**Background**

A supplier of linear axes to a large maker of packaging machines needs a lead screw stepper motor: a stepper motor whose own screw moves a nut. The machine maker compares its suppliers every year, so the motor must fit the bracket, nut and harness already in use and need no setting when fitted. The axes are horizontal and may run back without current.

We have pressing, casting, moulding, machining, grinding, winding, welding, painting and electronics assembly, in house or at regular suppliers, and buy catalogue parts.

**Goals**

- 1.8 degrees a step, and 0.59 N m holding torque at 2 A in both phases.
- Up to 480 rpm, or 64 mm/s at the nut.
- 120 mm of nut travel, starting 5 mm in front of the mounting face.
- 75 N across the screw, 20 mm from the mounting face, and 15 N along it in running.
- 300 N along the screw either way when the nut is blocked. There is no end float, and the screw gives less than 0.04 mm.
- 30,000 motors a year.

**Constraints**

- Mounting: NEMA 23, flange 56.4 mm square, pilot 38.1 by 1.6 mm. Four M5 screws sit on a 47.14 mm square, with 8.5 mm heads behind the flange.
- Nut: Tr8 x 8 (P2), right hand, 15 mm long, guided by the host's rails.
- Room: 45 mm behind the mounting face and 165 mm in front. One side has 15 mm free for the leads.
- Mass: 600 g at most.
- Driver: two-phase chopper, 24 to 48 V, set to 2 A a phase.
- Leads: at least 200 mm, ending in a four-way plug of 2.5 mm pitch (JST XH), phase A on pins 1 and 2, phase B on 3 and 4.
- Air of -20 to 50 °C, dry, inside a machine. The motor may hold at full current without pause. Its bracket sheds heat at 3 K/W or better.

# The design

## What the nut asks of the motor

With a lead of 8 mm, 0.59 N m would give 2π × 0.59 / 0.008 = 463 N without friction. A greased nut passes on about 65%, which is the brief's 300 N. In running, 15 N needs only 15 × 0.008 / (2π × 0.65) = 0.03 N m. The blocked nut therefore sizes the thrust path, and the side load tests the screw's root and the front bearing.

## Where the screw meets the rotor

| Choice | Taken | Alternative | Why it loses |
|---|---|---|---|
| Drive to the screw | Screw fixed in the rotor | Plain motor and coupling | A coupling of about 25 mm stands where the nut must start, at 5 mm |
| Screw's end | Rolled rod in a hollow shaft | Rod turned down for the bearings | Its journal must lie under the 5.5 mm root. At 5 mm it sees 75 × 26.8 / 12.27 = 164 MPa, and the thread cuts through the bearing's shoulder |
| Motor type | Hybrid, 50 rotor teeth | Claw poles and a ring magnet | 200 steps need 100 magnet poles, 1.1 mm wide at 35 mm diameter |
| Motor length | One rotor stack | Two stacks | A second 14.3 mm rotor makes the body about 52 mm deep; 45 is allowed |
| End float | Bearings clamped by a nut | Wave washer | A 50 N spring gives way under a 300 N push |

The screw is 7.9 mm across its crests and reaches 150 mm from the mounting face. Where the shaft grips it, 11 mm behind the mounting face, its root sees at most 75 × 31 / 16.3 = 143 MPa. Even as a free column it buckles only near 800 N (π² × 193,000 × 44.9 / (2 × 161)²).

The rod is pressed nominally 0.01 mm tight into 13.5 mm of the shaft's bore, which the rotor halves then close further, and stands on the bore's floor. Retaining compound fills the mouth. A pull relies on this grip, which I estimate at 1 kN and which is still to be tested.

## Fifty teeth and a gap of 0.08 mm

Fifty teeth and two phases give 360 / 50 / 4 = 1.8 degrees. Two rotor halves, half a tooth apart, enclose a magnet ring of 32 x 15.2 x 1.2 mm. They stop on a 1.3 mm collar, so pressing them on never loads the magnet. The shaft is austenitic and doesn't short it.

The stator has eight poles of six teeth, is 18 mm long and has a 35 mm bore. Each pole is 5.2 mm wide and sends half its flux each way, so a yoke of 2.8 mm is enough.

The rotor is 34.84 mm across. Fits, run-outs, heat and side load together can take 0.07 of the 0.08 mm gap. That decides how the bells are made: spigot, bearing pocket and rim are turned in one chucking, and the spigot centres in the stator's own bore.

## Winding, volts and heat

Each pole carries 49 turns of 0.5 mm wire, 3.15 m long. Four coils in series make 1.1 ohm a phase. Both phases lose 2 × 2² × 1.1 = 8.8 W cold, and 12.6 W at 130 °C, the limit of class B. In air of 50 °C this allows 80 / 12.6 = 6.3 K/W. I estimate 1.7 K/W through the slot liners, which leaves about 4.5 K/W for the bracket and the way to it; with the bracket's 3 K/W alone the copper settles near 105 °C. The way along the sheets and through the front bell may take the other 1.5 K/W at most, and has to be worked out before release.

At 480 rpm the current alternates at 400 Hz. With an estimated 7 mH, 2 A would need 2π × 400 × 0.007 × 2 = 35 V. A 24 V supply therefore can't hold full current at top speed.

## Push and pull

The two 6900 bearings (10 x 22 x 6 mm) stand 23.2 mm apart between centres. The side load puts 75 × 50 / 23.2 = 162 N on the front one. With thrust and preload its static load is 0.6 × 162 + 0.5 × 350 = 272 N, against a catalogue rating of about 1,270 N.

A pull passes through the front bearing to a shoulder in the front bell. A push passes through the rear bearing to an M22 x 1 nut in the rear bell, then through the tie screws. The nut is set after the tie screws, to 0.25 N m or about 50 N, so the stack's length doesn't matter. Four M3 x 30 screws, at 0.8 N m, each clamp with about 1.3 kN; a push takes 75 N of that.

## What each piece is made of

A motor holds 62 sheets, or 1.86 million a year, which settles the progressive dies. The castings and mouldings also repay their tools at 30,000.

| Piece | Count | Material | Process |
|---|---|---|---|
| Front bell, rear bell | 1 each | Aluminium A380 | Die-cast, turned, drilled; the rear one threaded |
| Stator sheets | 35 + 1 end | Electrical steel M400-50A | Progressive die; bore honed |
| Rotor sheets | 24 + 2 end | Electrical steel M400-50A | Progressive die; bore honed, teeth ground |
| Rotor shaft | 1 | Stainless steel 303 | Turned, ground between centres |
| Preload nut | 1 | Brass C360 | Turned, broached |
| Front and rear insulator | 1 each | PA6-GF30 | Injection moulded |
| Junction board | 1 | FR4 | Etched, plated, routed |
| Coil cover, insulating ring, label | 1 each | PET film | Die-cut |
| Grommet | 1 | EPDM rubber | Moulded |
| Lead screw | 1 | Stainless steel 303 | Bought rod, cut to 175 mm |
| Coils | 8 | Enamelled copper | Bought wire, wound in place |
| Ring magnet | 1 | Neodymium N38SH | Bought |
| Bearings, tie screws, plug | 2, 4, 1 | Catalogue | Bought |

The dies interlock the sheets by half-sheared pegs. The end sheets are pierced there, so that one stack parts from the next. The castings need draft, and 0.4 mm of stock on turned faces.

## Getting four leads out sideways

Only 7 mm remains behind the body, so the leads leave through a side. A curved board on the rear insulator joins four winding ends to four leads. Six crossovers between coils run at the front, 0.7 mm under the bell's floor. The grommet is a wedge that tightens under a pull. On the board the leads lie black, red, green, blue; green and red cross on the way to the plug, which brings the phases to the right pins.

## Closing the motor, and afterwards

1. Fit both insulators to the honed stator, and wind and varnish the coils.
2. Solder the leads to the loose board, through the grommet; then stake the board and solder the winding ends.
3. Press the screw into the bare shaft, then the rotor halves with the magnet between them. Grind the rotor true to its journals and press on the bearings.
4. Set the stator in the rear bell, slide in the rotor, add the front bell and tighten the tie screws.
5. Set and lock the preload nut, then magnetise and test.

The unmagnetised rotor doesn't snatch at the bore on its way in. Once magnetised it would, with only 0.08 mm round it, so the motor is replaced whole.

## Check against the brief

| Target | Verdict |
|---|---|
| NEMA 23 mounting | Met: flange 56.4 mm, pilot 38.1 x 1.6 mm, 5.1 mm holes on a 47.14 mm square. M5 heads clear the body by 0.4 mm; 10 mm washers don't fit |
| 45 mm behind, 165 mm in front | Met: 38 and 150 mm |
| 15 mm at one side for the leads | Met: the grommet stands out 1.5 mm, which leaves 13.5 mm to bend leads of 1.3 mm |
| Tr8 x 8 (P2) nut, right hand | Met: rod of the same thread, pitch diameter 6.85 mm |
| 120 mm travel from 5 mm | Met: the nut's far end reaches 5 + 120 + 15 = 140 mm; full thread from 1.6 to 149.2 mm |
| 1.8 degrees | Met |
| 0.59 N m at 2 A | To be tested. I estimate 0.69 cold, and 0.59 with a hot magnet and the widest gap, which leaves no margin. If the motor gives less, its stack must grow into the 7 mm free behind it |
| 480 rpm | To be tested, at 24 V above all, once the torque left there is worked out against the 0.03 N m needed |
| 75 N across, 15 N along | To be tested: at most 143 MPa in the screw, whose steel yields at 190 MPa or more, but the bending reverses at the thread's root with every turn. The fatigue strength at that notch must be calculated first, and a stronger rod chosen if it falls short |
| No end float | Met as set: the nut clamps both bearings with about 50 N. How much remains when the stator and bells run hotter than the shaft is still to be calculated |
| 300 N, under 0.04 mm | To be tested; estimate 0.02 mm, and up to 0.01 mm more with the nut far out (300 × 140 / (193,000 × 23.8)) |
| Continuous hold at 50 °C | To be tested; estimate 105 °C, plus what the way from the stator to the bracket adds |
| Air of -20 °C | To be tested, with the bearings' grease stiff |
| 600 g | Met by estimate, about 500 g |
| Leads of 200 mm, plug | Met: about 250 mm |
| No setting when fitted | Met: preload is set and locked here |
| 30,000 a year | Not shown yet: the processes suit it, but the hours for winding, honing and grinding must be set against capacity |

The weak spots are the air gap, with 0.01 mm left at the limits, and side load far out. At 140 mm, 15 N bends the screw's root as much as 75 N at 20 mm, so the host must align its rails; whether they keep the side load that low is an open question to the supplier of the axes. The screw's 20 degree lead angle lets a load run it back without current, which the brief accepts. Only the bearing shields and the grommet keep dust out.

design.py (build123d, millimetres) builds the pieces and their assembly, and ends with product, the parts list, where each made piece names the folder of its shop programs. Its other words: bodies: what moves as one, the first standing still; joins: how the copies of a body hold; joints: a tree, each at 0 in the pose drawn; cables: drawn only; order: each copy with the way it comes from, and how far; show: about six seconds of the product at work; stands: false if it is held, hung or bolted down; mounted: what a wall, door or bench holds; set: formed after fitting; part_of: the larger machine; in_place: wound, tied or threaded where it sits; yearly: how many are made in a year; spec: the ratings, loads, sizes and flows of such a product; drives: what moves each axis; tools: tool points with their payload; tolerances: datums, sizes and fits that matter, by piece.

FILE: design.py
"""Hybrid stepper motor, NEMA 23, 1.8 degrees, 2 A, whose hollow shaft carries a Tr8 x 8 lead screw."""
import math
from functools import cache

from build123d import *


# Frame: NEMA 23 flange, pilot and hole square
SIDE = 56.4
MOUNT_PITCH = 47.14
MOUNT_D = 5.1
MOUNT_MOUTH = 5.5
PILOT_D = 38.1
PILOT_H = 1.6
FLANGE_T = 4
FLANGE_R = 3.5
EDGE_BREAK = 0.5
LOBE = 18.8  # the corner reliefs begin this far from the middle
LOBE_R = 2.5
RELIEF_R = 5
OPENING_D = 10.2
BELL_L = 10

# Tie screws, ISO 7045 M3 x 30, class 8.8, set like a pinwheel
TIE_AT = (24.8, -15.6)
TIE_D = 3
TIE_PITCH = 0.5
TIE_L = 30  # 1.6 diameters in the rear bell
TIE_HEAD_D = 5.6
TIE_HEAD_H = 2.4
TIE_HOLE_D = 3.4
TIE_POCKET_W = 6.3
TIE_HEAD_SINK = 0.5  # keeps the heads under the turned mounting face, though their pockets stay as cast
TIE_POCKET_DEPTH = TIE_HEAD_H + TIE_HEAD_SINK

# Stator: interlocked sheets with eight toothed poles, inside
SHEET_T = 0.5
STATOR_SHEETS = 36
STACK_L = STATOR_SHEETS * SHEET_T
POLES = 8
POLE_STEP = 360 / POLES
POLE_TEETH = 6
POLE_W = 5.2
BORE_D = 35
SHOE_BACK = 19.6  # from the axis to the flat backs of the pole shoes, whose necks are wider than the teeth that they feed
YOKE_IN = 25.4  # from the axis to the yoke's inner flats
SLOT_MOUTH = 2  # way for the winding needle
MOUTH_R = SHOE_BACK / math.cos(math.radians(POLE_STEP / 2))
SLOT_R = 1
GROOVE_W = 1.3  # between two teeth, which are 0.41 of the pitch wide
STATOR_GROOVE_DEPTH = 0.7
LOCK_D = 1.6  # half-sheared pegs that interlock the sheets
LOCK_H = 0.25
LOCK_GRIP = 0.02
STATOR_LOCK_R = 25.9

# Rotor: two toothed halves, half a tooth apart, on both sides of a magnet
ROTOR_TEETH = 50
TOOTH_STEP = 360 / ROTOR_TEETH
AIR_GAP = 0.08  # all fits and run-outs at their limits take 0.07 of it
ROTOR_D = BORE_D - 2 * AIR_GAP
ROTOR_GROOVE_DEPTH = 1.1
ROTOR_SHEETS = 13  # in each half
ROTOR_BORE = 13  # honed
ROTOR_LOCKS = 4
ROTOR_LOCK_R = 12
JIG_HOLE_D = 3  # the press's pins clock each half by these
JIG_HOLE_R = 11
MAGNET_D = 32
MAGNET_BORE = 15.2
MAGNET_T = 1.2
BOND_T = 0.05  # glue on each side of the magnet, which the press never loads
COLLAR_L = MAGNET_T + 2 * BOND_T
HALF_L = ROTOR_SHEETS * SHEET_T
ROTOR_L = 2 * HALF_L + COLLAR_L

# Bearings 6900, set against each other without end float
BEARING_BORE = 10
BEARING_D = 22
BEARING_W = 6
INNER_RING_D = 13.8
OUTER_RING_BORE = 14.4
BEARING_EDGE = 0.3
BALL_CIRCLE = 16
BALL_D = 3.2
BALL_PLAY = 0.03
FRONT_POCKET = 6.2  # from each bell's rim to its bearing's outer face
REAR_POCKET = 5

# Preload nut, M22 x 1: it presses on the rear outer ring, and takes the push of the screw
NUT_D = 22
NUT_PITCH = 1
NUT_L = 4.5
NUT_CHAMFER = 0.6
NUT_RECESS_D = 18.5  # clears the shield, the inner ring and the shaft
NUT_RECESS_DEPTH = 1.3
NUT_KEY = 6  # hexagon key, ISO 2936
NUT_PILOT_D = 6.2

# Places along the axis, from the mounting face toward the screw's tip
STATOR_FRONT = -BELL_L
STATOR_REAR = STATOR_FRONT - STACK_L
STATOR_MID = STATOR_FRONT - STACK_L / 2
ROTOR_FRONT = STATOR_MID + ROTOR_L / 2
ROTOR_REAR = STATOR_MID - ROTOR_L / 2
FRONT_BEARING = STATOR_FRONT + FRONT_POCKET - BEARING_W
REAR_BEARING = STATOR_REAR - REAR_POCKET

# Bells: z = 0 is the rim that seats on the stator, +z points away from it
STOCK = 0.4  # cast on the faces that are turned
OUTER_DRAFT = 1.2  # the sides lean for the die
INNER_DRAFT = 3
CAST_R = 0.8
CAVITY = 26  # from the axis to the flats of the room for the coil ends
CAVITY_CORNER_R = 2
FRONT_FLOOR = BELL_L - FLANGE_T
REAR_FLOOR = 8.5
SPIGOT_D = BORE_D - 0.01  # centres the bell in the stator's bore
SPIGOT_H = 1.3  # two sheets and the lead-in
SPIGOT_RELIEF = 0.2
POCKET_D = BEARING_D + 0.01  # within H6
RUNOUT_D = NUT_D + 0.4  # groove behind the rear pocket, in which the nut's thread ends
RUNOUT_RAMP = 0.4
NUT_THREAD_FROM = REAR_POCKET + 1.2
RECESS_D = 18  # keeps the shoulder off the inner ring
RECESS_DEPTH = 1
LEAD_IN = 0.3
CORINGS = 6  # pockets that keep the boss's walls even
CORING_R = 14.2
CORING_W = 3.2
CORING_ARC = 36
CORING_FLOOR = 6.5
GATE_T = 1.5  # the disc across the opening through which the die fills

# Lead screw: rolled rod Tr8 x 8 (P2) to ISO 2904, right hand, cut to length; z = 0 is the mounting face
SCREW_L = 150
SCREW_FOOT = -25  # it stands on the floor of the shaft's bore
THREAD_D = 7.9
THREAD_PITCH_D = 6.85  # class 7e, so that a standard nut runs free
THREAD_ROOT_D = 5.5
THREAD_PITCH = 2
THREAD_STARTS = 4
THREAD_LEAD = THREAD_PITCH * THREAD_STARTS
THREAD_ANGLE = 30
THREAD_ROOT_W = THREAD_PITCH / 2 - (THREAD_PITCH_D - THREAD_ROOT_D) * math.tan(math.radians(THREAD_ANGLE / 2))
TIP_CHAMFER = 0.8

# Rotor shaft: hollow, with a shoulder for each bearing and a collar between the rotor's halves; z as for the screw
SHAFT_NOSE = FRONT_BEARING + BEARING_W + 0.5
SHAFT_END = REAR_BEARING - 0.5
JOURNAL_D = BEARING_BORE + 0.004  # the middle of k5
SEAT_D = ROTOR_BORE + 0.03  # ground with the journals
SEAT_RAMP = 0.6
COLLAR_D = 15
COLLAR_EDGE = 0.2
UNDERCUT_W = 1  # frees the grinding wheel at each shoulder
UNDERCUT_DEPTH = 0.1
GRIP_D = THREAD_D - 0.01  # a light press on the screw's crests, clear of the journals; the rotor's halves then close it tight
GRIP_FROM = SCREW_FOOT + 0.5
GRIP_TO = FRONT_BEARING - 1.2
PREDRILL_D = 7.7
MOUTH_D = 8  # leads the screw in, and is filled with retaining compound
VENT_D = 4
CENTRE_L = 0.5  # both ends keep their cones of 60 degrees, between which the shaft is ground

# Insulators: z = 0 is the stator's face, +z points away from it
LINER_PLAY = 0.05  # at the liner's root; its draft opens this toward the tip, which is still 0.8 thick
LINER_T = 1  # from the iron to the winding
LINER_L = (STACK_L - 0.5) / 2
MOULD_DRAFT = 0.5
RIM_T = 1
FRONT_RIM_H = 5
RIM_H = 6  # at the rear it leaves 1 between the board and the coil cover
CHEEK_T = 1.2
SADDLE_R = 0.7
POST_AT_R = 25.4
POST_D = 2.4
GUIDE_POST_H = 5.6  # the front posts stand higher than the crossovers and fence them off from the bell's wall
PEG_D = 1.5
PEG_HEAD_D = 2.6
PEG_HEAD_H = 1
BOARD_ANGLES = [POLE_STEP * k for k in (-1.5, -0.5, 0.5, 1.5)]

# Coils: wound in place, four in series to a phase
PHASE_AMPS = 2
PHASE_OHMS = 1.1
WIRE_D = 0.5
WIRE_PITCH = 0.54  # over the enamel
COIL_TURNS = 7  # in each layer
COIL_LAYERS = 7
COIL_IN = SHOE_BACK + LINER_T
COIL_W = COIL_TURNS * WIRE_PITCH
COIL_BUILD = COIL_LAYERS * WIRE_PITCH
COIL_TOP = LINER_T + COIL_BUILD

# Junction board, coil cover, insulating ring, grommet, leads and plug
BOARD_T = 0.8
BOARD_IN_R = 18.9
BOARD_OUT = 25.3
BOARD_SPAN = 156
BOARD_CORNER_R = 1
PEG_HOLE_D = 1.75
TAIL_R = 22.8
TAIL_HOLE_D = 0.8
LEAD_PAD_X = COIL_IN + COIL_W / 2
LEAD_PAD_HOLE_D = 1  # each lead's strands are soldered through the loose board and clipped to 0.5
FILM_T = 0.2
FILM_OUT = 24.6
FILM_BORE = 38.6
COVER_SIZE = (3.6, 12)  # film on the coil that lies under the leads' joints
COVER_R = 0.5
LEAD_D = 1.3  # 22 AWG in thin-walled cross-linked polyethylene for 150 C
LEAD_HOLE_D = 1.1  # the grommet grips each lead
LEAD_PITCH = 2.5  # JST XH
LEAD_LEVEL = RIM_H + BOARD_T + LEAD_D / 2
LEAD_OFFSETS = [LEAD_PITCH * k for k in (1.5, 0.5, -0.5, -1.5)]
LEAD_PADS = {"black": 1, "green": 3, "red": 2, "blue": 4}  # in the order of the plug's pins, each with its place on the board
NOTCH_W = 11  # at the outside; it widens inward, so that a pull wedges the grommet
NOTCH_FLARE = 25
GROMMET_IN = 25.8
GROMMET_SQUEEZE = 0.6  # at each end, between the stator and the notch's floor
GROMMET_LIP_W = 14
GROMMET_LIP_T = 1.5
PLUG_SIZE = (7.8, 12.3, 4.1)  # JST XHP-4

# Label on the stator's top
LABEL_SIZE = (30, 14)
LABEL_R = 1
LABEL_T = 0.1

ON_FLOOR = (Align.CENTER, Align.CENTER, Align.MIN)


def polar(radius, angle):
    return radius * math.cos(math.radians(angle)), radius * math.sin(math.radians(angle))


def lean(height, draft):
    return height * math.tan(math.radians(draft))


def drafted(profile, root, tip, angle):
    """A profile extruded from z = root to z = tip, whose walls lean in by the angle on the way."""
    with BuildPart() as p:
        with BuildSketch(Plane.XY.offset(root)):
            add(profile)
        extrude(amount=tip - root, dir=(0, 0, 1))
        walls = [f for f in p.faces() if abs(f.normal_at().Z) < 0.5]
        draft(walls, Plane((0, 0, root), z_dir=(0, 0, tip - root)), angle)
    return p.part


def tie_places(hand=1):
    """The four tie screws, seen from the front (1) or from the rear (-1)."""
    x, y = TIE_AT
    return [(u, hand * v) for u, v in ((x, y), (-y, x), (-x, -y), (y, -x))]


def octagon(flats, corner_r=0):
    with BuildSketch() as s:
        RegularPolygon(flats, POLES, major_radius=False, rotation=POLE_STEP / 2)
        if corner_r:
            fillet(s.vertices(), corner_r)
    return s.sketch


def body_outline():
    """The square with its corners relieved for the mounting bolts."""
    with BuildSketch() as s:
        Rectangle(SIDE, 2 * LOBE)
        Rectangle(2 * LOBE, SIDE)
        fillet([v for v in s.vertices() if max(abs(v.X), abs(v.Y)) < LOBE + 1], RELIEF_R)
        fillet([v for v in s.vertices() if max(abs(v.X), abs(v.Y)) > SIDE / 2 - 1], LOBE_R)
    return s.sketch


def slot_outline(inset=0.0, corner_r=0):
    """The winding slot between the pole on +x and the next one."""
    side, shoe, back = POLE_W / 2 + inset, SHOE_BACK + inset, YOKE_IN - inset
    with BuildSketch() as s:
        Polygon((shoe, side), (back, side), (back, lean(back, POLE_STEP / 2)), (shoe, lean(shoe, POLE_STEP / 2)), align=None)
        mirror(about=Plane.XZ.rotated((0, 0, POLE_STEP / 2)))
        if corner_r:
            fillet(s.vertices(), corner_r)
    return s.sketch


def bore_outline(bore_d=BORE_D):
    """The bore, with the grooves between the teeth and the mouths of the slots."""
    grooves = [POLE_STEP * p + TOOTH_STEP * (k - (POLE_TEETH - 2) / 2) for p in range(POLES) for k in range(POLE_TEETH - 1)]
    with BuildSketch() as s:
        Circle(bore_d / 2)
        with Locations([Location(polar(BORE_D / 2 - GROOVE_W + STATOR_GROOVE_DEPTH, a), a) for a in grooves]):
            SlotOverall(2 * GROOVE_W, GROOVE_W)
        with PolarLocations(MOUTH_R - 2, POLES, POLE_STEP / 2):
            Rectangle(6, SLOT_MOUTH)
    return s.sketch


def rotor_outline(outer_d=ROTOR_D):
    with BuildSketch() as s:
        Circle(outer_d / 2)
        with PolarLocations(ROTOR_D / 2 + GROOVE_W - ROTOR_GROOVE_DEPTH, ROTOR_TEETH, TOOTH_STEP / 2):
            SlotOverall(2 * GROOVE_W, GROOVE_W, mode=Mode.SUBTRACT)
    return s.sketch


STATOR_LOCK_PLACES = [polar(STATOR_LOCK_R, POLE_STEP * k) for k in range(POLES)]
ROTOR_LOCK_PLACES = [polar(ROTOR_LOCK_R, 360 / ROTOR_LOCKS * (k + 0.5)) for k in range(ROTOR_LOCKS)]
JIG_PLACES = [(JIG_HOLE_R, 0), (-JIG_HOLE_R, 0)]


@cache
def stator_sheet():
    outline, bore, slot = body_outline(), bore_outline(), slot_outline(corner_r=SLOT_R)
    with BuildSketch() as s:
        add(outline)
        add(bore, mode=Mode.SUBTRACT)
        with PolarLocations(0, POLES):
            add(slot, mode=Mode.SUBTRACT)
        with Locations(tie_places()):
            Circle(TIE_HOLE_D / 2, mode=Mode.SUBTRACT)
    return s.sketch


@cache
def rotor_sheet():
    outline = rotor_outline()
    with BuildSketch() as s:
        add(outline)
        Circle(ROTOR_BORE / 2, mode=Mode.SUBTRACT)
        with Locations(JIG_PLACES):
            Circle(JIG_HOLE_D / 2, mode=Mode.SUBTRACT)
    return s.sketch


def lamination(sheet, locks, last):
    """A sheet with a peg above and a pit below at each lock; the last of a stack is pierced there."""
    with BuildPart() as p:
        extrude(sheet, SHEET_T, dir=(0, 0, 1))
        with Locations(locks):
            Cylinder(LOCK_D / 2, SHEET_T if last else LOCK_H, align=ON_FLOOR, mode=Mode.SUBTRACT)
            if not last:
                with Locations((0, 0, SHEET_T)):
                    Cylinder((LOCK_D + LOCK_GRIP) / 2, LOCK_H, align=ON_FLOOR)
    return p.part


def make_stator_lamination():
    return lamination(stator_sheet(), STATOR_LOCK_PLACES, last=False)


def make_stator_end_lamination():
    return lamination(stator_sheet(), STATOR_LOCK_PLACES, last=True)


def make_rotor_lamination():
    return lamination(rotor_sheet(), ROTOR_LOCK_PLACES, last=False)


def make_rotor_end_lamination():
    return lamination(rotor_sheet(), ROTOR_LOCK_PLACES, last=True)


def bell_hollow(floor, pocket):
    """What the die's core leaves free in a bell: the room round the boss, the corings and the bearing pocket."""
    top = -SPIGOT_H - STOCK
    mouth = octagon(CAVITY + lean(-top, INNER_DRAFT), CAVITY_CORNER_R)
    with BuildPart() as p:
        with BuildSketch(Plane.XY.offset(top)):
            add(mouth)
        extrude(amount=floor - top, taper=INNER_DRAFT)
        with Locations((0, 0, top)):
            Cone(SPIGOT_D / 2 + STOCK, SPIGOT_D / 2 + STOCK + lean(floor - top, INNER_DRAFT), floor - top, align=ON_FLOOR, mode=Mode.SUBTRACT)
        fillet(p.edges().group_by(Axis.Z)[-1], CAST_R)
        with BuildSketch(Plane.XY.offset(top)):
            with BuildLine(mode=Mode.PRIVATE):
                arc = CenterArc((0, 0), CORING_R, -CORING_ARC / 2, CORING_ARC)
            with PolarLocations(0, CORINGS):
                SlotArc(arc, CORING_W)
        extrude(amount=CORING_FLOOR - top, taper=INNER_DRAFT)
        fillet(p.edges().filter_by_position(Axis.Z, CORING_FLOOR - 0.01, CORING_FLOOR + 0.01), CAST_R)
        with BuildSketch(Plane.XZ) as section:
            r, deep = POCKET_D / 2 - STOCK, pocket - STOCK
            Polygon((0, top), (r, top), (r - lean(deep - top, INNER_DRAFT), deep), (0, deep), align=None)
            fillet(section.vertices().group_by(Axis.Y)[-1].sort_by(Axis.X)[-1], CAST_R)
        revolve()
    return p.part


def bell_boss():
    """The end of the boss, which stands out of the rim."""
    with BuildPart() as p:
        with Locations((0, 0, -SPIGOT_H - STOCK)):
            Cylinder(SHOE_BACK, SPIGOT_H + STOCK, align=ON_FLOOR)
    return p.part


def bell_turning(pocket, *opening):
    """What the lathe takes off a bell: rim, spigot and bearing pocket in one chucking, and the opening's profile behind the pocket."""
    spigot, seat, top = SPIGOT_D / 2, POCKET_D / 2, -SPIGOT_H
    with BuildPart() as p:
        with BuildSketch(Plane.XZ):
            Polygon((0, top - 1), (SIDE, top - 1), (SIDE, 0), (COIL_IN, 0), (COIL_IN, SPIGOT_RELIEF), (spigot, SPIGOT_RELIEF),
                    (spigot, top + LEAD_IN), (spigot - LEAD_IN, top), (seat + LEAD_IN, top), (seat, top + LEAD_IN), (seat, pocket),
                    *opening, (0, opening[-1][1]), align=None)
        revolve()
    return p.part


def front_bell_casting():
    outline, boss, hollow = body_outline(), bell_boss(), bell_hollow(FRONT_FLOOR, FRONT_POCKET)
    face, recess = BELL_L + STOCK, FRONT_POCKET + RECESS_DEPTH
    with BuildPart() as p:
        with BuildSketch(Plane.XY.offset(FRONT_FLOOR)):
            RectangleRounded(SIDE, SIDE, FLANGE_R)
        extrude(amount=FLANGE_T + STOCK, taper=OUTER_DRAFT)
        chamfer(p.edges().group_by(Axis.Z)[-1], EDGE_BREAK + STOCK)
        add(drafted(outline, FRONT_FLOOR, -STOCK, OUTER_DRAFT))
        with Locations((0, 0, face)):
            Cone(PILOT_D / 2 + STOCK + lean(PILOT_H, INNER_DRAFT), PILOT_D / 2 + STOCK, PILOT_H, align=ON_FLOOR)
        add(boss)
        add(hollow, mode=Mode.SUBTRACT)
        with Locations((0, 0, FRONT_POCKET - STOCK)):
            Cone(RECESS_D / 2 + lean(RECESS_DEPTH + STOCK, INNER_DRAFT), RECESS_D / 2, RECESS_DEPTH + STOCK, align=ON_FLOOR, mode=Mode.SUBTRACT)
        with Locations((0, 0, recess)):
            deep = face + PILOT_H - GATE_T - recess
            Cone(OPENING_D / 2 - STOCK, OPENING_D / 2 - STOCK - lean(deep, INNER_DRAFT), deep, align=ON_FLOOR, mode=Mode.SUBTRACT)
        # Pockets for the tie screws' heads, open to the edge
        with BuildSketch(mode=Mode.PRIVATE) as pocket:
            with Locations((TIE_AT[0] + TIE_POCKET_W / 2, TIE_AT[1])):
                SlotCenterToCenter(TIE_POCKET_W, TIE_POCKET_W + 2 * lean(STOCK, INNER_DRAFT))
        sunk = drafted(pocket.sketch, face, BELL_L - TIE_POCKET_DEPTH, INNER_DRAFT)
        with PolarLocations(0, 4):
            add(sunk, mode=Mode.SUBTRACT)
    return p.part


def make_front_bell():
    pilot, top = PILOT_D / 2, BELL_L + PILOT_H
    casting, inner_side = front_bell_casting(), bell_turning(FRONT_POCKET, (OPENING_D / 2, FRONT_POCKET), (OPENING_D / 2, top + 1))
    with BuildPart() as p:
        add(casting)
        add(inner_side, mode=Mode.SUBTRACT)
        with BuildSketch(Plane.XZ):
            Polygon((0, top), (pilot - LEAD_IN, top), (pilot, top - LEAD_IN), (pilot, BELL_L), (SIDE, BELL_L), (SIDE, top + 1), (0, top + 1), align=None)
        revolve(mode=Mode.SUBTRACT)
        with Locations((0, 0, BELL_L)):
            with GridLocations(MOUNT_PITCH, MOUNT_PITCH, 2, 2):
                CounterSinkHole(MOUNT_D / 2, MOUNT_MOUTH / 2, FLANGE_T, 90)
            with Locations(tie_places()):
                Hole(TIE_HOLE_D / 2)
    return p.part


def notch_outline(inner, outer):
    """The wedge of the wire notch, between two distances from the axis."""
    half = [NOTCH_W / 2 + lean(SIDE / 2 - x, NOTCH_FLARE) for x in (inner, outer)]
    with BuildSketch() as s:
        Polygon((inner, -half[0]), (outer, -half[1]), (outer, half[1]), (inner, half[0]), align=None)
    return s.sketch


def rear_bell_casting():
    outline, boss, hollow = body_outline(), bell_boss(), bell_hollow(REAR_FLOOR, BELL_L - GATE_T + STOCK)
    notch = notch_outline(CAVITY - 2, SIDE / 2 + 1)
    with BuildPart() as p:
        add(drafted(outline, REAR_FLOOR, BELL_L, OUTER_DRAFT))
        chamfer(p.edges().group_by(Axis.Z)[-1], EDGE_BREAK)
        add(drafted(outline, REAR_FLOOR, -STOCK, OUTER_DRAFT))
        add(boss)
        add(hollow, mode=Mode.SUBTRACT)
        add(drafted(notch, -STOCK, REAR_FLOOR, INNER_DRAFT), mode=Mode.SUBTRACT)
    return p.part


def make_rear_bell():
    runout, thread = RUNOUT_D / 2, NUT_D / 2
    casting = rear_bell_casting()
    turned = bell_turning(REAR_POCKET, (runout, REAR_POCKET + RUNOUT_RAMP), (runout, NUT_THREAD_FROM), (thread, NUT_THREAD_FROM), (thread, BELL_L + 1))
    with BuildPart() as p:
        add(casting)
        add(turned, mode=Mode.SUBTRACT)
        with Locations(tie_places(-1)):
            Hole(TIE_D / 2)  # M3 through
    return p.part


def make_lead_screw():
    crest, root, start = THREAD_D / 2, THREAD_ROOT_D / 2, SCREW_FOOT - THREAD_PITCH
    wide = THREAD_ROOT_W / 2 + lean(crest + 0.2 - root, THREAD_ANGLE / 2)
    with BuildPart() as groove:
        with BuildSketch(Plane.XZ):
            Polygon((root, -THREAD_ROOT_W / 2), (crest + 0.2, -wide), (crest + 0.2, wide), (root, THREAD_ROOT_W / 2), align=None)
        sweep(path=Edge.make_helix(THREAD_LEAD, THREAD_LEAD, root), is_frenet=True)
    with BuildPart() as p:
        with BuildSketch(Plane.XZ):
            Polygon((0, SCREW_FOOT), (crest - TIP_CHAMFER, SCREW_FOOT), (crest, SCREW_FOOT + TIP_CHAMFER),
                    (crest, SCREW_L - TIP_CHAMFER), (crest - TIP_CHAMFER, SCREW_L), (0, SCREW_L), align=None)
        revolve()
        with Locations([(0, 0, start + THREAD_LEAD * k) for k in range(math.ceil((SCREW_L + THREAD_PITCH - start) / THREAD_LEAD))]):
            with PolarLocations(0, THREAD_STARTS):
                add(groove.part, clean=False, mode=Mode.SUBTRACT)
    return p.part


def shaft_side(end, shoulder, way):
    """The shaft's outline from one end to the collar: journal, undercut, shoulder, seat, undercut. way points to that end."""
    journal, seat, collar = JOURNAL_D / 2, SEAT_D / 2, COLLAR_D / 2
    stop = STATOR_MID + way * COLLAR_L / 2
    return [(journal - LEAD_IN, end), (journal, end - way * LEAD_IN),
            (journal, shoulder + way * UNDERCUT_W), (journal - UNDERCUT_DEPTH, shoulder + way * UNDERCUT_W), (journal - UNDERCUT_DEPTH, shoulder),
            (seat - LEAD_IN, shoulder), (seat, shoulder - way * SEAT_RAMP),
            (seat, stop + way * UNDERCUT_W), (seat - UNDERCUT_DEPTH, stop + way * UNDERCUT_W), (seat - UNDERCUT_DEPTH, stop),
            (collar - COLLAR_EDGE, stop), (collar, stop - way * COLLAR_EDGE)]


def make_rotor_shaft():
    mouth, grip, predrill, vent, cone = MOUTH_D / 2, GRIP_D / 2, PREDRILL_D / 2, VENT_D / 2, lean(CENTRE_L, 30)
    with BuildPart() as p:
        with BuildSketch(Plane.XZ):
            Polygon((0, SHAFT_END), *shaft_side(SHAFT_END, REAR_BEARING + BEARING_W, -1), *shaft_side(SHAFT_NOSE, FRONT_BEARING, 1)[::-1], (0, SHAFT_NOSE), align=None)
            Polygon((0, SHAFT_END), (vent + cone, SHAFT_END), (vent, SHAFT_END + CENTRE_L), (vent, SCREW_FOOT), (predrill, SCREW_FOOT), (predrill, GRIP_FROM),
                    (grip, GRIP_FROM), (grip, GRIP_TO), (mouth, GRIP_TO + LEAD_IN), (mouth, SHAFT_NOSE - CENTRE_L), (mouth + cone, SHAFT_NOSE), (0, SHAFT_NOSE),
                    align=None, mode=Mode.SUBTRACT)
        revolve()
    return p.part


def make_preload_nut():
    """The rim at z = 0 bears on the outer ring."""
    with BuildPart() as p:
        Cylinder(NUT_D / 2, NUT_L, align=ON_FLOOR)
        chamfer(p.edges().filter_by(GeomType.CIRCLE), NUT_CHAMFER)
        Cylinder(NUT_RECESS_D / 2, NUT_RECESS_DEPTH, align=ON_FLOOR, mode=Mode.SUBTRACT)
        with BuildSketch():
            RegularPolygon(NUT_KEY / 2, 6, major_radius=False)
            Circle(NUT_PILOT_D / 2)
        extrude(amount=NUT_L, mode=Mode.SUBTRACT)
    return p.part


def insulator(rim_h, post_h):
    """Slot liners below the stator's face; above it a rim with a post in each corner, and a saddle and a cheek on each pole."""
    iron, window = slot_outline(LINER_PLAY, SLOT_R - LINER_PLAY), slot_outline(LINER_T)
    rim_out, rim_in = octagon(YOKE_IN - LINER_T + RIM_T, CAST_R), octagon(YOKE_IN - LINER_T)
    with BuildSketch() as mouth:
        with PolarLocations(MOUTH_R, 1, POLE_STEP / 2):
            Rectangle(4, SLOT_MOUTH)
    with BuildSketch() as lining:
        add(iron)
        add([window, mouth.sketch], mode=Mode.SUBTRACT)
    with BuildSketch() as rim:
        add(rim_out)
        add(rim_in, mode=Mode.SUBTRACT)
    with BuildSketch() as cheek:
        with Locations((COIL_IN - CHEEK_T / 2, 0)):
            Rectangle(CHEEK_T, SIDE)
        Polygon((0, 0), polar(SIDE, -POLE_STEP / 2), polar(SIDE, POLE_STEP / 2), align=None, mode=Mode.INTERSECT)
        with PolarLocations(0, 2, -POLE_STEP, 2 * POLE_STEP):
            add(mouth.sketch, mode=Mode.SUBTRACT)
    with BuildPart() as pole:
        with Locations((COIL_IN + COIL_W / 2 - 0.1, 0, 0)):
            Box(COIL_W + CHEEK_T, POLE_W + 2 * LINER_T, LINER_T, align=ON_FLOOR)
        fillet(pole.edges().filter_by(Axis.X).group_by(Axis.Z)[-1], SADDLE_R)
        add(drafted(cheek.sketch, 0, rim_h, MOULD_DRAFT))
    liner = drafted(lining.sketch, 0, -LINER_L, MOULD_DRAFT)
    with BuildPart() as p:
        add(drafted(rim.sketch, 0, rim_h, MOULD_DRAFT))
        with PolarLocations(0, POLES):
            add([pole.part, liner])
        with PolarLocations(POST_AT_R, POLES, POLE_STEP / 2):
            Cone(POST_D / 2 + lean(post_h, MOULD_DRAFT), POST_D / 2, post_h, align=ON_FLOOR)
    return p.part


def make_front_insulator():
    return insulator(FRONT_RIM_H, GUIDE_POST_H)


def make_rear_insulator(staked=True):
    """Four posts carry pegs for the board, which are melted to heads once it lies on them."""
    base = insulator(RIM_H, RIM_H)
    with BuildPart() as p:
        add(base)
        with Locations([(*polar(POST_AT_R, a), RIM_H) for a in BOARD_ANGLES]):
            Cylinder(PEG_D / 2, BOARD_T + (0 if staked else PEG_HEAD_H * (PEG_HEAD_D / PEG_D) ** 2), align=ON_FLOOR)
            if staked:
                with Locations((0, 0, BOARD_T)):
                    Cylinder(PEG_HEAD_D / 2, PEG_HEAD_H, align=ON_FLOOR)
    return p.part


def make_coil():
    """The winding of one pole, which points along z."""
    wide, long = POLE_W + 2 * LINER_T, STACK_L + 2 * LINER_T
    with BuildPart() as p:
        with BuildSketch():
            RectangleRounded(wide + 2 * COIL_BUILD, long + 2 * COIL_BUILD, SADDLE_R + COIL_BUILD)
            RectangleRounded(wide, long, SADDLE_R, mode=Mode.SUBTRACT)
        extrude(amount=COIL_W)
    return p.part


def board_outline():
    outer = octagon(BOARD_OUT)
    with BuildSketch() as s:
        add(outer)
        Polygon((0, 0), polar(SIDE, -BOARD_SPAN / 2), (SIDE, 0), polar(SIDE, BOARD_SPAN / 2), align=None, mode=Mode.INTERSECT)
        Circle(BOARD_IN_R, mode=Mode.SUBTRACT)
        fillet(s.vertices(), BOARD_CORNER_R)
    return s.sketch


def make_junction_board():
    outline = board_outline()
    with BuildPart() as p:
        extrude(outline, BOARD_T, dir=(0, 0, 1))
        with Locations([polar(POST_AT_R, a) for a in BOARD_ANGLES]):
            Hole(PEG_HOLE_D / 2)
        with Locations([polar(TAIL_R, a) for a in BOARD_ANGLES]):
            Hole(TAIL_HOLE_D / 2)
        with Locations([(LEAD_PAD_X, y) for y in LEAD_OFFSETS]):
            Hole(LEAD_PAD_HOLE_D / 2)
    return p.part


def make_coil_cover():
    with BuildPart() as p:
        with BuildSketch():
            RectangleRounded(*COVER_SIZE, COVER_R)
        extrude(amount=FILM_T)
    return p.part


def make_insulating_ring():
    outer = octagon(FILM_OUT, CAVITY_CORNER_R)
    with BuildPart() as p:
        extrude(outer, FILM_T)
        Hole(FILM_BORE / 2)
    return p.part


def make_grommet():
    """As moulded, in the rear bell's coordinates: a wedge that is higher than its notch, and a lip outside it."""
    wedge = notch_outline(GROMMET_IN - 1, SIDE / 2 + 1)
    with BuildPart() as p:
        add(drafted(wedge, -GROMMET_SQUEEZE, REAR_FLOOR + GROMMET_SQUEEZE, INNER_DRAFT))
        split(bisect_by=Plane.YZ.offset(GROMMET_IN))
        with Locations((SIDE / 2 + GROMMET_LIP_T / 2, 0, -GROMMET_SQUEEZE)):
            Box(GROMMET_LIP_T, GROMMET_LIP_W, GROMMET_SQUEEZE + BELL_L - EDGE_BREAK, align=ON_FLOOR)
        fillet(p.faces().sort_by(Axis.X)[-1].edges(), EDGE_BREAK)
        with Locations(Plane.YZ.offset(SIDE / 2)):
            with Locations([(y, LEAD_LEVEL) for y in LEAD_OFFSETS]):
                Hole(LEAD_HOLE_D / 2)
    return p.part


def make_rotor_magnet():
    with BuildPart() as p:
        Cylinder(MAGNET_D / 2, MAGNET_T, align=ON_FLOOR)
        Hole(MAGNET_BORE / 2)
    return p.part


def make_bearing_inner_ring():
    with BuildPart() as p:
        Cylinder(INNER_RING_D / 2, BEARING_W, align=ON_FLOOR)
        Hole(BEARING_BORE / 2)
        with Locations((0, 0, BEARING_W / 2)):
            Torus(BALL_CIRCLE / 2, BALL_D / 2 + BALL_PLAY, mode=Mode.SUBTRACT)
    return p.part


def make_bearing_outer_ring():
    with BuildPart() as p:
        Cylinder(BEARING_D / 2, BEARING_W, align=ON_FLOOR)
        chamfer(p.edges().filter_by(GeomType.CIRCLE), BEARING_EDGE)
        Hole(OUTER_RING_BORE / 2)
        with Locations((0, 0, BEARING_W / 2)):
            Torus(BALL_CIRCLE / 2, BALL_D / 2)
    return p.part


def make_tie_screw():
    with BuildPart() as p:
        with BuildSketch(Plane.XZ):
            with BuildLine():
                Polyline((0, TIE_HEAD_H), (0, -TIE_L), (TIE_D / 2 - 0.35, -TIE_L), (TIE_D / 2, 0.35 - TIE_L), (TIE_D / 2, 0), (TIE_HEAD_D / 2, 0), (TIE_HEAD_D / 2, 1.1))
                RadiusArc((TIE_HEAD_D / 2, 1.1), (1.6, TIE_HEAD_H), -1.6)
                Line((1.6, TIE_HEAD_H), (0, TIE_HEAD_H))
            make_face()
        revolve()
        for plane in (Plane.XZ, Plane.YZ):  # cross recess H1
            with BuildSketch(plane):
                Polygon((-1.5, TIE_HEAD_H), (-0.5, 0.7), (0.5, 0.7), (1.5, TIE_HEAD_H), align=None)
            extrude(amount=0.35, both=True, mode=Mode.SUBTRACT)
    return p.part


def make_label():
    with BuildPart() as p:
        with BuildSketch():
            RectangleRounded(*LABEL_SIZE, LABEL_R)
        extrude(amount=LABEL_T)
    return p.part


def make_plug():
    """The leads enter at x = 0; two ribs on top key it in its socket."""
    long, wide, high = PLUG_SIZE
    with BuildPart() as p:
        Box(long, wide, high, align=(Align.MIN, Align.CENTER, Align.MIN))
        chamfer(p.faces().sort_by(Axis.X)[-1].edges(), LEAD_IN)
        with Locations([(0, y, high) for y in (LEAD_OFFSETS[0], LEAD_OFFSETS[-1])]):
            Box(long - 2, 1, 0.7, align=(Align.MIN, Align.CENTER, Align.MIN))
        with Locations([(long, y, high / 2) for y in LEAD_OFFSETS]):
            Box(long, 0.9, 0.9, mode=Mode.SUBTRACT)
    return p.part


# The motor lies on its side, with the mounting face at y = 0 and the screw toward -y
AXIS_H = SIDE / 2
MOTOR = Location((0, 0, AXIS_H), (90, 0, 0))
FRONT = MOTOR * Pos(0, 0, STATOR_FRONT)
REAR = MOTOR * Location((0, 0, STATOR_REAR), (180, 0, 0))


def along(z, turn=0):
    return MOTOR * Location((0, 0, z), (0, 0, turn))


def spot(place, point, way):
    """A point of a cable and its heading, given in the coordinates of a place."""
    at = (place * Pos(*point)).position
    return ["frame", [round(v, 3) for v in at], [round(v, 3) for v in (place * Pos(Vector(*point) + Vector(*way).normalized())).position - at]]


def crossover(pole):
    """The wire from one coil to the next of its phase, over the front coil ends."""
    radius, level = COIL_IN + (3 if pole % 2 else 2), COIL_TOP + WIRE_D / 2
    angles = [POLE_STEP * pole + 3 + (2 * POLE_STEP - 6) * k / 4 for k in range(5)]
    return [spot(FRONT, (*polar(radius, a), level), (*polar(1, a + 90), 0)) for a in angles]


def tail(angle):
    """A winding's end, from its coil's side up through the board."""
    place = REAR * Rot(0, 0, angle + POLE_STEP / 2)
    x, y = polar(TAIL_R, -POLE_STEP / 2)
    side = -(POLE_W / 2 + COIL_TOP + WIRE_D / 2)
    return [spot(place, (COIL_IN + 1, side, -3), (0, 0, 1)), spot(place, (x, y, RIM_H - 1), (0, 0, 1)), spot(place, (x, y, RIM_H + BOARD_T), (0, 0, 1))]


FALL = Plane((50, 46, 19), x_dir=(-11, 1, -12), z_dir=(6, 6, -5))
BIGHT_AT = (62, 108)
BIGHT_R = 28
PLUG_PLACE = Location((12, 58, 0), (0, 0, -100))


def lead(pad, pin):
    """From its pad on the board, through the grommet, to its pin of the plug; the middle two change places as they fall."""
    start, end = -LEAD_OFFSETS[pad - 1], -LEAD_OFFSETS[pin - 1]
    inside = [spot(REAR, (x, start, LEAD_LEVEL), (1, 0, 0)) for x in (LEAD_PAD_X, SIDE / 2 + GROMMET_LIP_T + 1)]
    falling = [spot(FALL.location, ((start + end) / 2, (end - start) / 2, 0), (0, 0, 1))]
    lying = [spot(Pos(*BIGHT_AT, LEAD_D / 2), (*polar(BIGHT_R - end, a), 0), (*polar(1, a + 90), 0)) for a in range(-30, 151, 45)]
    return inside + falling + lying + [spot(PLUG_PLACE, (0, end, PLUG_SIZE[2] / 2), (1, 0, 0))]

if __name__ == "__main__":
    stator_lamination, rotor_lamination, rotor_end = make_stator_lamination(), make_rotor_lamination(), make_rotor_end_lamination()
    coil, tie_screw = make_coil(), make_tie_screw()
    inner_ring, outer_ring = make_bearing_inner_ring(), make_bearing_outer_ring()
    halves = [(ROTOR_FRONT - HALF_L, 0), (ROTOR_REAR, TOOTH_STEP / 2)]
    assembly = Compound(children=[
        FRONT * make_front_bell(),  # Front bell-1
        REAR * make_rear_bell(),  # Rear bell-1
        *[along(STATOR_REAR + SHEET_T * k) * stator_lamination for k in range(STATOR_SHEETS - 1)],  # Stator lamination
        along(STATOR_FRONT - SHEET_T) * make_stator_end_lamination(),  # Stator end lamination-1
        FRONT * make_front_insulator(),  # Front insulator-1
        REAR * make_rear_insulator(),  # Rear insulator-1
        *[along(STATOR_MID, POLE_STEP * k) * Plane.YZ.offset(COIL_IN).location * coil for k in range(POLES)],  # Stator coil
        REAR * Pos(LEAD_PAD_X, 0, COIL_TOP) * make_coil_cover(),  # Coil cover-1
        REAR * Pos(0, 0, RIM_H) * make_junction_board(),  # Junction board-1
        REAR * Pos(0, 0, REAR_FLOOR - FILM_T) * make_insulating_ring(),  # Insulating ring-1
        REAR * make_grommet(),  # Grommet-1
        MOTOR * make_lead_screw(),  # Lead screw-1
        MOTOR * make_rotor_shaft(),  # Rotor shaft-1
        *[along(z + SHEET_T * k, turn) * rotor_lamination for z, turn in halves for k in range(ROTOR_SHEETS - 1)],  # Rotor lamination
        *[along(z + HALF_L - SHEET_T, turn) * rotor_end for z, turn in halves],  # Rotor end lamination
        along(STATOR_MID - MAGNET_T / 2) * make_rotor_magnet(),  # Rotor magnet-1
        *[along(z) * inner_ring for z in (FRONT_BEARING, REAR_BEARING)],  # Bearing inner ring
        *[along(z) * outer_ring for z in (FRONT_BEARING, REAR_BEARING)],  # Bearing outer ring
        REAR * Pos(0, 0, REAR_POCKET) * make_preload_nut(),  # Preload nut, thread lock-1
        *[MOTOR * Pos(x, y, -TIE_POCKET_DEPTH) * tie_screw for x, y in tie_places()],  # Tie screw, thread lock
        Pos(0, -STATOR_MID, SIDE) * make_label(),  # Label-1
        PLUG_PLACE * make_plug(),  # Plug-1
    ])


def copies(name, first, last):
    return [f"{name}-{k}" for k in range(first, last + 1)]


def stacked(sheets):
    return [{"put": sheets[:1]}, *({"put": [sheet], "from": TIP_WAY, "travel": 2} for sheet in sheets[1:])]


TIP_WAY, REAR_WAY = [0, -1, 0], [0, 1, 0]
STATOR_STACK = copies("Stator lamination", 1, STATOR_SHEETS - 1) + ["Stator end lamination-1"]
FRONT_HALF = copies("Rotor lamination", 1, ROTOR_SHEETS - 1) + ["Rotor end lamination-1"]
REAR_HALF = copies("Rotor lamination", ROTOR_SHEETS, 2 * ROTOR_SHEETS - 2) + ["Rotor end lamination-2"]
CLEAR_SHEETS = round(UNDERCUT_W / SHEET_T)  # beside the collar, over its undercuts
COILS = copies("Stator coil", 1, POLES)
STEEL = "electrical steel M400-50A"
POCKET_LIMITS = [-0.01, 0.003]  # 22 H6

product = {
    "name": "Lead screw stepper motor, NEMA 23, Tr8 x 8",
    "yearly": 30000,
    "pieces": {
        "Front bell": {"folder": "front_bell", "material": "aluminium A380", "finish": "aluminium"},
        "Rear bell": {"folder": "rear_bell", "material": "aluminium A380", "finish": "aluminium",
                      "threads": [{"male": False, "d": TIE_D, "pitch": TIE_PITCH, "from": [x, y, 0], "to": [x, y, BELL_L]} for x, y in tie_places(-1)]
                      + [{"male": False, "d": NUT_D, "pitch": NUT_PITCH, "from": [0, 0, NUT_THREAD_FROM], "to": [0, 0, BELL_L]}]},
        # Only the outside of the finished stack is painted, not each sheet
        "Stator lamination": {"folder": "stator_lamination", "material": STEEL, "finish": "black paint"},
        "Stator end lamination": {"folder": "stator_end_lamination", "material": STEEL, "finish": "black paint"},
        "Rotor lamination": {"folder": "rotor_lamination", "material": STEEL, "finish": "steel"},
        "Rotor end lamination": {"folder": "rotor_end_lamination", "material": STEEL, "finish": "steel"},
        # Austenitic, so that it doesn't short the magnet
        "Rotor shaft": {"folder": "rotor_shaft", "material": "stainless steel 303", "finish": "stainless steel"},
        "Preload nut, thread lock": {"folder": "preload_nut", "material": "brass C360", "finish": "brass",
                                     "threads": [{"male": True, "d": NUT_D, "pitch": NUT_PITCH, "from": [0, 0, 0], "to": [0, 0, NUT_L]}]},
        "Front insulator": {"folder": "front_insulator", "material": "PA6-GF30", "finish": "white plastic"},
        "Rear insulator": {"folder": "rear_insulator", "material": "PA6-GF30", "finish": "white plastic", "set": True},
        "Junction board": {"folder": "junction_board", "material": "FR4", "finish": "green plastic"},
        "Coil cover": {"folder": "coil_cover", "material": "PET", "finish": "white plastic"},
        "Insulating ring": {"folder": "insulating_ring", "material": "PET", "finish": "white plastic"},
        "Grommet": {"folder": "grommet", "material": "rubber EPDM", "finish": "black rubber"},
        "Label": {"folder": "label", "material": "PET", "finish": "white plastic"},
        "Lead screw": {"bought": f"rolled lead screw rod Tr8 x 8 (P2), right hand, crests ground to {THREAD_D} h6, cut to {SCREW_L - SCREW_FOOT}", "material": "stainless steel 303", "finish": "stainless steel", "grams": 50},
        # Only the wire is bought; the maker winds each coil on its pole and varnishes it
        "Stator coil": {"bought": "enamelled copper winding wire 0.5, class B, 3.15 m for 49 turns, 0.55 V 1.1 W", "material": "copper wire", "finish": "copper", "grams": 5.6},
        # Bought unmagnetised, and magnetised in the closed motor
        "Rotor magnet": {"bought": "ring magnet 32 x 15.2 x 1.2, magnetised along, neodymium N38SH", "material": "neodymium", "finish": "nickel", "grams": 5.6},
        "Bearing inner ring": {"bought": "BEARING 6900"},
        "Bearing outer ring": {"bought": "BEARING 6900"},
        "Tie screw, thread lock": {"bought": f"ISO7045 M{TIE_D}x{TIE_L}", "finish": "blackened steel"},
        "Plug": {"bought": "cable plug JST XHP-4, 4 crimp contacts, 250 V 3 A", "material": "PA66", "finish": "white plastic", "grams": 0.5},
    },
    "bodies": {
        "frame": ["Front bell-1"],
        "rotor": ["Lead screw-1", "Rotor shaft-1", *FRONT_HALF, *REAR_HALF, "Rotor magnet-1", *copies("Bearing inner ring", 1, 2)],
    },
    "joins": [
        # The die clinches each sheet's pegs into the next; the half-shear here forms each peg slightly larger than its pit, for that grip
        *([a, b, "press"] for stack in (STATOR_STACK, FRONT_HALF, REAR_HALF) for a, b in zip(stack, stack[1:])),
        *([sheet, "Rotor shaft-1", "press"] for sheet in FRONT_HALF[CLEAR_SHEETS:] + REAR_HALF[:-CLEAR_SHEETS]),
        *([inner, "Rotor shaft-1", "press"] for inner in copies("Bearing inner ring", 1, 2)),
        ["Lead screw-1", "Rotor shaft-1", "press"],  # with retaining compound in the mouth and between the crests
        ["Rotor magnet-1", FRONT_HALF[0], "glue"],
        ["Rotor magnet-1", REAR_HALF[-1], "glue"],
        ["Rear insulator-1", "Junction board-1", "stake"],
        ["Preload nut, thread lock-1", "Rear bell-1", "glue"],  # anaerobic thread lock, which cures once the nut is set
        ["Coil cover-1", COILS[0], "glue"],
        ["Insulating ring-1", "Rear bell-1", "glue"],
        ["Label-1", STATOR_STACK[STATOR_SHEETS // 2], "glue"],  # it sticks to all the sheets under it
    ],
    # A pull on the screw goes through the front bearing into its bell, a push through the rear one into the preload nut
    "joints": [{"name": "screw", "type": "hinge", "on": "frame", "moves": "rotor", "at": [0, 0, AXIS_H], "axis": TIP_WAY}],
    # All eight coils drive; the rating is the holding torque at 2 A, which falls with speed
    "drives": [{"joint": "screw", "by": ["Stator coil-1", "Rotor magnet-1"], "rated": 0.59, "peak": 0.59, "speed": 2880, "brake": False}],
    "tools": [{"on": "Lead screw-1", "at": [0, -20, AXIS_H], "payload_kg": 7.6}],
    # Supply: the host's two-phase chopper driver, 24 to 48 V, set to 2 A a phase (2.2 V at rest); the host's stop button cuts it.
    # Phase A, 1.1 ohm: plug 1, black lead, board, coils 1, 3, 5, 7 in series, board, green lead, plug 2.
    # Phase B, 1.1 ohm: plug 3, red lead, board, coils 2, 4, 6, 8 in series, board, blue lead, plug 4.
    # The coils of a phase are wound in turn one way and the other.
    # Leads of 22 AWG and plug contacts bear 3 A.
    # Both phases lose 8.8 W cold and 12.6 W at 130 C. In air of 50 C the flange is bolted to metal that gives 4.5 K/W or less.
    # There is no brake, encoder, sensor or fan; without current a load can run the screw back.
    "cables": [
        *({"d": LEAD_D, "finish": f"{colour} plastic", "through": lead(pad, pin)} for pin, (colour, pad) in enumerate(LEAD_PADS.items(), 1)),
        *({"d": WIRE_D, "finish": "copper", "through": tail(a)} for a in BOARD_ANGLES),
        *({"d": WIRE_D, "finish": "copper", "through": crossover(pole)} for pole in range(POLES - 2)),
    ],
    # Between these steps the stacks are honed, the rotor ground true to its journals, and the magnet magnetised
    "order": [
        {"group": "stator", "steps": [
            *stacked(STATOR_STACK),
            {"put": ["Front insulator-1"], "from": TIP_WAY, "travel": 14},
            {"put": ["Rear insulator-1"], "from": REAR_WAY, "travel": 12},
            {"put": COILS, "in_place": "wound"},
            {"put": ["Coil cover-1"], "from": REAR_WAY, "travel": 5},
            # These two come as one lead set: threaded, soldered, clipped and inspected on the bench. Only the winding ends are soldered in place, from above
            {"put": ["Junction board-1", "Grommet-1"], "from": REAR_WAY, "travel": 12},
        ]},
        {"group": "front half", "steps": stacked(FRONT_HALF)},
        {"group": "rear half", "steps": stacked(REAR_HALF)},
        {"group": "rotor", "steps": [
            {"put": ["Rotor shaft-1"]},
            {"put": ["Lead screw-1"], "from": TIP_WAY, "travel": 25},  # into the bare shaft, gripped close to the mouth by a split nut
            {"put": ["@front half"], "from": TIP_WAY, "travel": SCREW_L + 20},  # each half from its own end, up to the collar
            {"put": ["Rotor magnet-1"], "from": REAR_WAY, "travel": 18},
            {"put": ["@rear half"], "from": REAR_WAY, "travel": 18},
            {"put": ["Bearing inner ring-2", "Bearing outer ring-2"], "from": REAR_WAY, "travel": 10},
            {"put": ["Bearing inner ring-1", "Bearing outer ring-1"], "from": TIP_WAY, "travel": SCREW_L + 15},
        ]},
        {"put": ["Rear bell-1"]},
        {"put": ["Insulating ring-1"], "from": TIP_WAY, "travel": 12},
        {"put": ["@stator"], "from": TIP_WAY, "travel": 12},
        {"put": ["@rotor"], "from": TIP_WAY, "travel": 35},
        {"put": ["Front bell-1"], "from": TIP_WAY, "travel": SCREW_L + 15},
        {"put": copies("Tie screw, thread lock", 1, 4), "from": TIP_WAY, "travel": TIE_L + 5},
        {"put": ["Preload nut, thread lock-1"], "from": REAR_WAY, "travel": 8},  # 0.25 N m, which sets both bearings with about 50 N
        {"put": ["Label-1"], "from": [0, 0, 1], "travel": 5},
        {"put": ["Plug-1"], "from": [0, 0, 1], "travel": 10},  # its contacts are crimped on the leads and pushed in one by one
    ],
    "show": [{"move": {"screw": 1080}, "seconds": 2.5}, {"move": {"screw": 1170}, "seconds": 1, "steady": True}, {"move": {"screw": 0}, "seconds": 2.5}],
    "tolerances": {
        "Front bell": {"general": "ISO 2768-mK", "datums": [[CAVITY + 1, 0, 0], [SPIGOT_D / 2, 0, -SPIGOT_H / 2]],
                       "features": [{"at": [POCKET_D / 2, 0, BEARING_W / 2], "size": POCKET_LIMITS, "position": 0.025, "ra": 0.8},
                                    {"at": [SPIGOT_D / 2, 0, -SPIGOT_H / 2], "size": "js6"},
                                    {"at": [PILOT_D / 2, 0, BELL_L + PILOT_H / 2], "size": "h8", "position": 0.08}]},
        "Rear bell": {"general": "ISO 2768-mK", "datums": [[-CAVITY - 1, 0, 0], [SPIGOT_D / 2, 0, -SPIGOT_H / 2]],
                      "features": [{"at": [POCKET_D / 2, 0, BEARING_W / 2], "size": POCKET_LIMITS, "position": 0.025, "ra": 0.8},
                                   {"at": [SPIGOT_D / 2, 0, -SPIGOT_H / 2], "size": "js6"}]},
        "Rotor shaft": {"general": "ISO 2768-mK", "datums": [[JOURNAL_D / 2, 0, FRONT_BEARING + BEARING_W / 2], [JOURNAL_D / 2, 0, REAR_BEARING + BEARING_W / 2]],
                        "features": [*({"at": [JOURNAL_D / 2, 0, z + BEARING_W / 2], "size": "js5", "ra": 0.4} for z in (FRONT_BEARING, REAR_BEARING)),
                                     *({"at": [SEAT_D / 2, 0, z], "size": "js5", "position": 0.01} for z in (ROTOR_FRONT - HALF_L / 2, ROTOR_REAR + HALF_L / 2)),
                                     {"at": [GRIP_D / 2, 0, STATOR_MID], "size": "JS6", "position": 0.02}]},
        # The two diameters that make the air gap are gauged on the finished stacks, the rotor's against its journals
        **{sheet: {"general": "ISO 2768-mK", "datums": [[SIDE / 2 - 1, 0, 0], [*polar(BORE_D / 2, TOOTH_STEP / 2), SHEET_T / 2]],
                   "features": [{"at": [*polar(BORE_D / 2, TOOTH_STEP / 2), SHEET_T / 2], "size": "H5"}]} for sheet in ("Stator lamination", "Stator end lamination")},
        **{sheet: {"general": "ISO 2768-mK", "datums": [[0, JIG_HOLE_R, 0], [ROTOR_BORE / 2, 0, SHEET_T / 2]],
                   "features": [{"at": [ROTOR_BORE / 2, 0, SHEET_T / 2], "size": "H6"},
                                {"at": [ROTOR_D / 2, 0, SHEET_T / 2], "size": "h5", "position": 0.01}]} for sheet in ("Rotor lamination", "Rotor end lamination")},
    },
    "stands": False,
    "mounted": ["Front bell-1"],
    "part_of": "linear axis of a machine",
    "spec": {
        "grams": 500,
        "volts": PHASE_AMPS * PHASE_OHMS,  # the mean across a phase of four coils at rest; the driver chops 24 to 48 V
        "watts": 2 * PHASE_AMPS ** 2 * PHASE_OHMS,
        "rpm": 480,
        "celsius": [-20, 50],
        "mates": [["Front bell-1", "NEMA 23"]],
        "loads": [{"on": "Lead screw-1", "newtons": 75, "way": [0, 0, -1], "at": [0, -20, AXIS_H]},
                  {"on": "Lead screw-1", "newtons": 15, "way": REAR_WAY, "at": [0, -20, AXIS_H]},
                  # What the holding torque gives against a greased nut that is blocked, either way
                  *({"on": "Lead screw-1", "newtons": 300, "way": way, "at": [0, -20, AXIS_H]} for way in (TIP_WAY, REAR_WAY)),
                  {"joint": "screw", "newton_metres": 0.59}],
    },
}
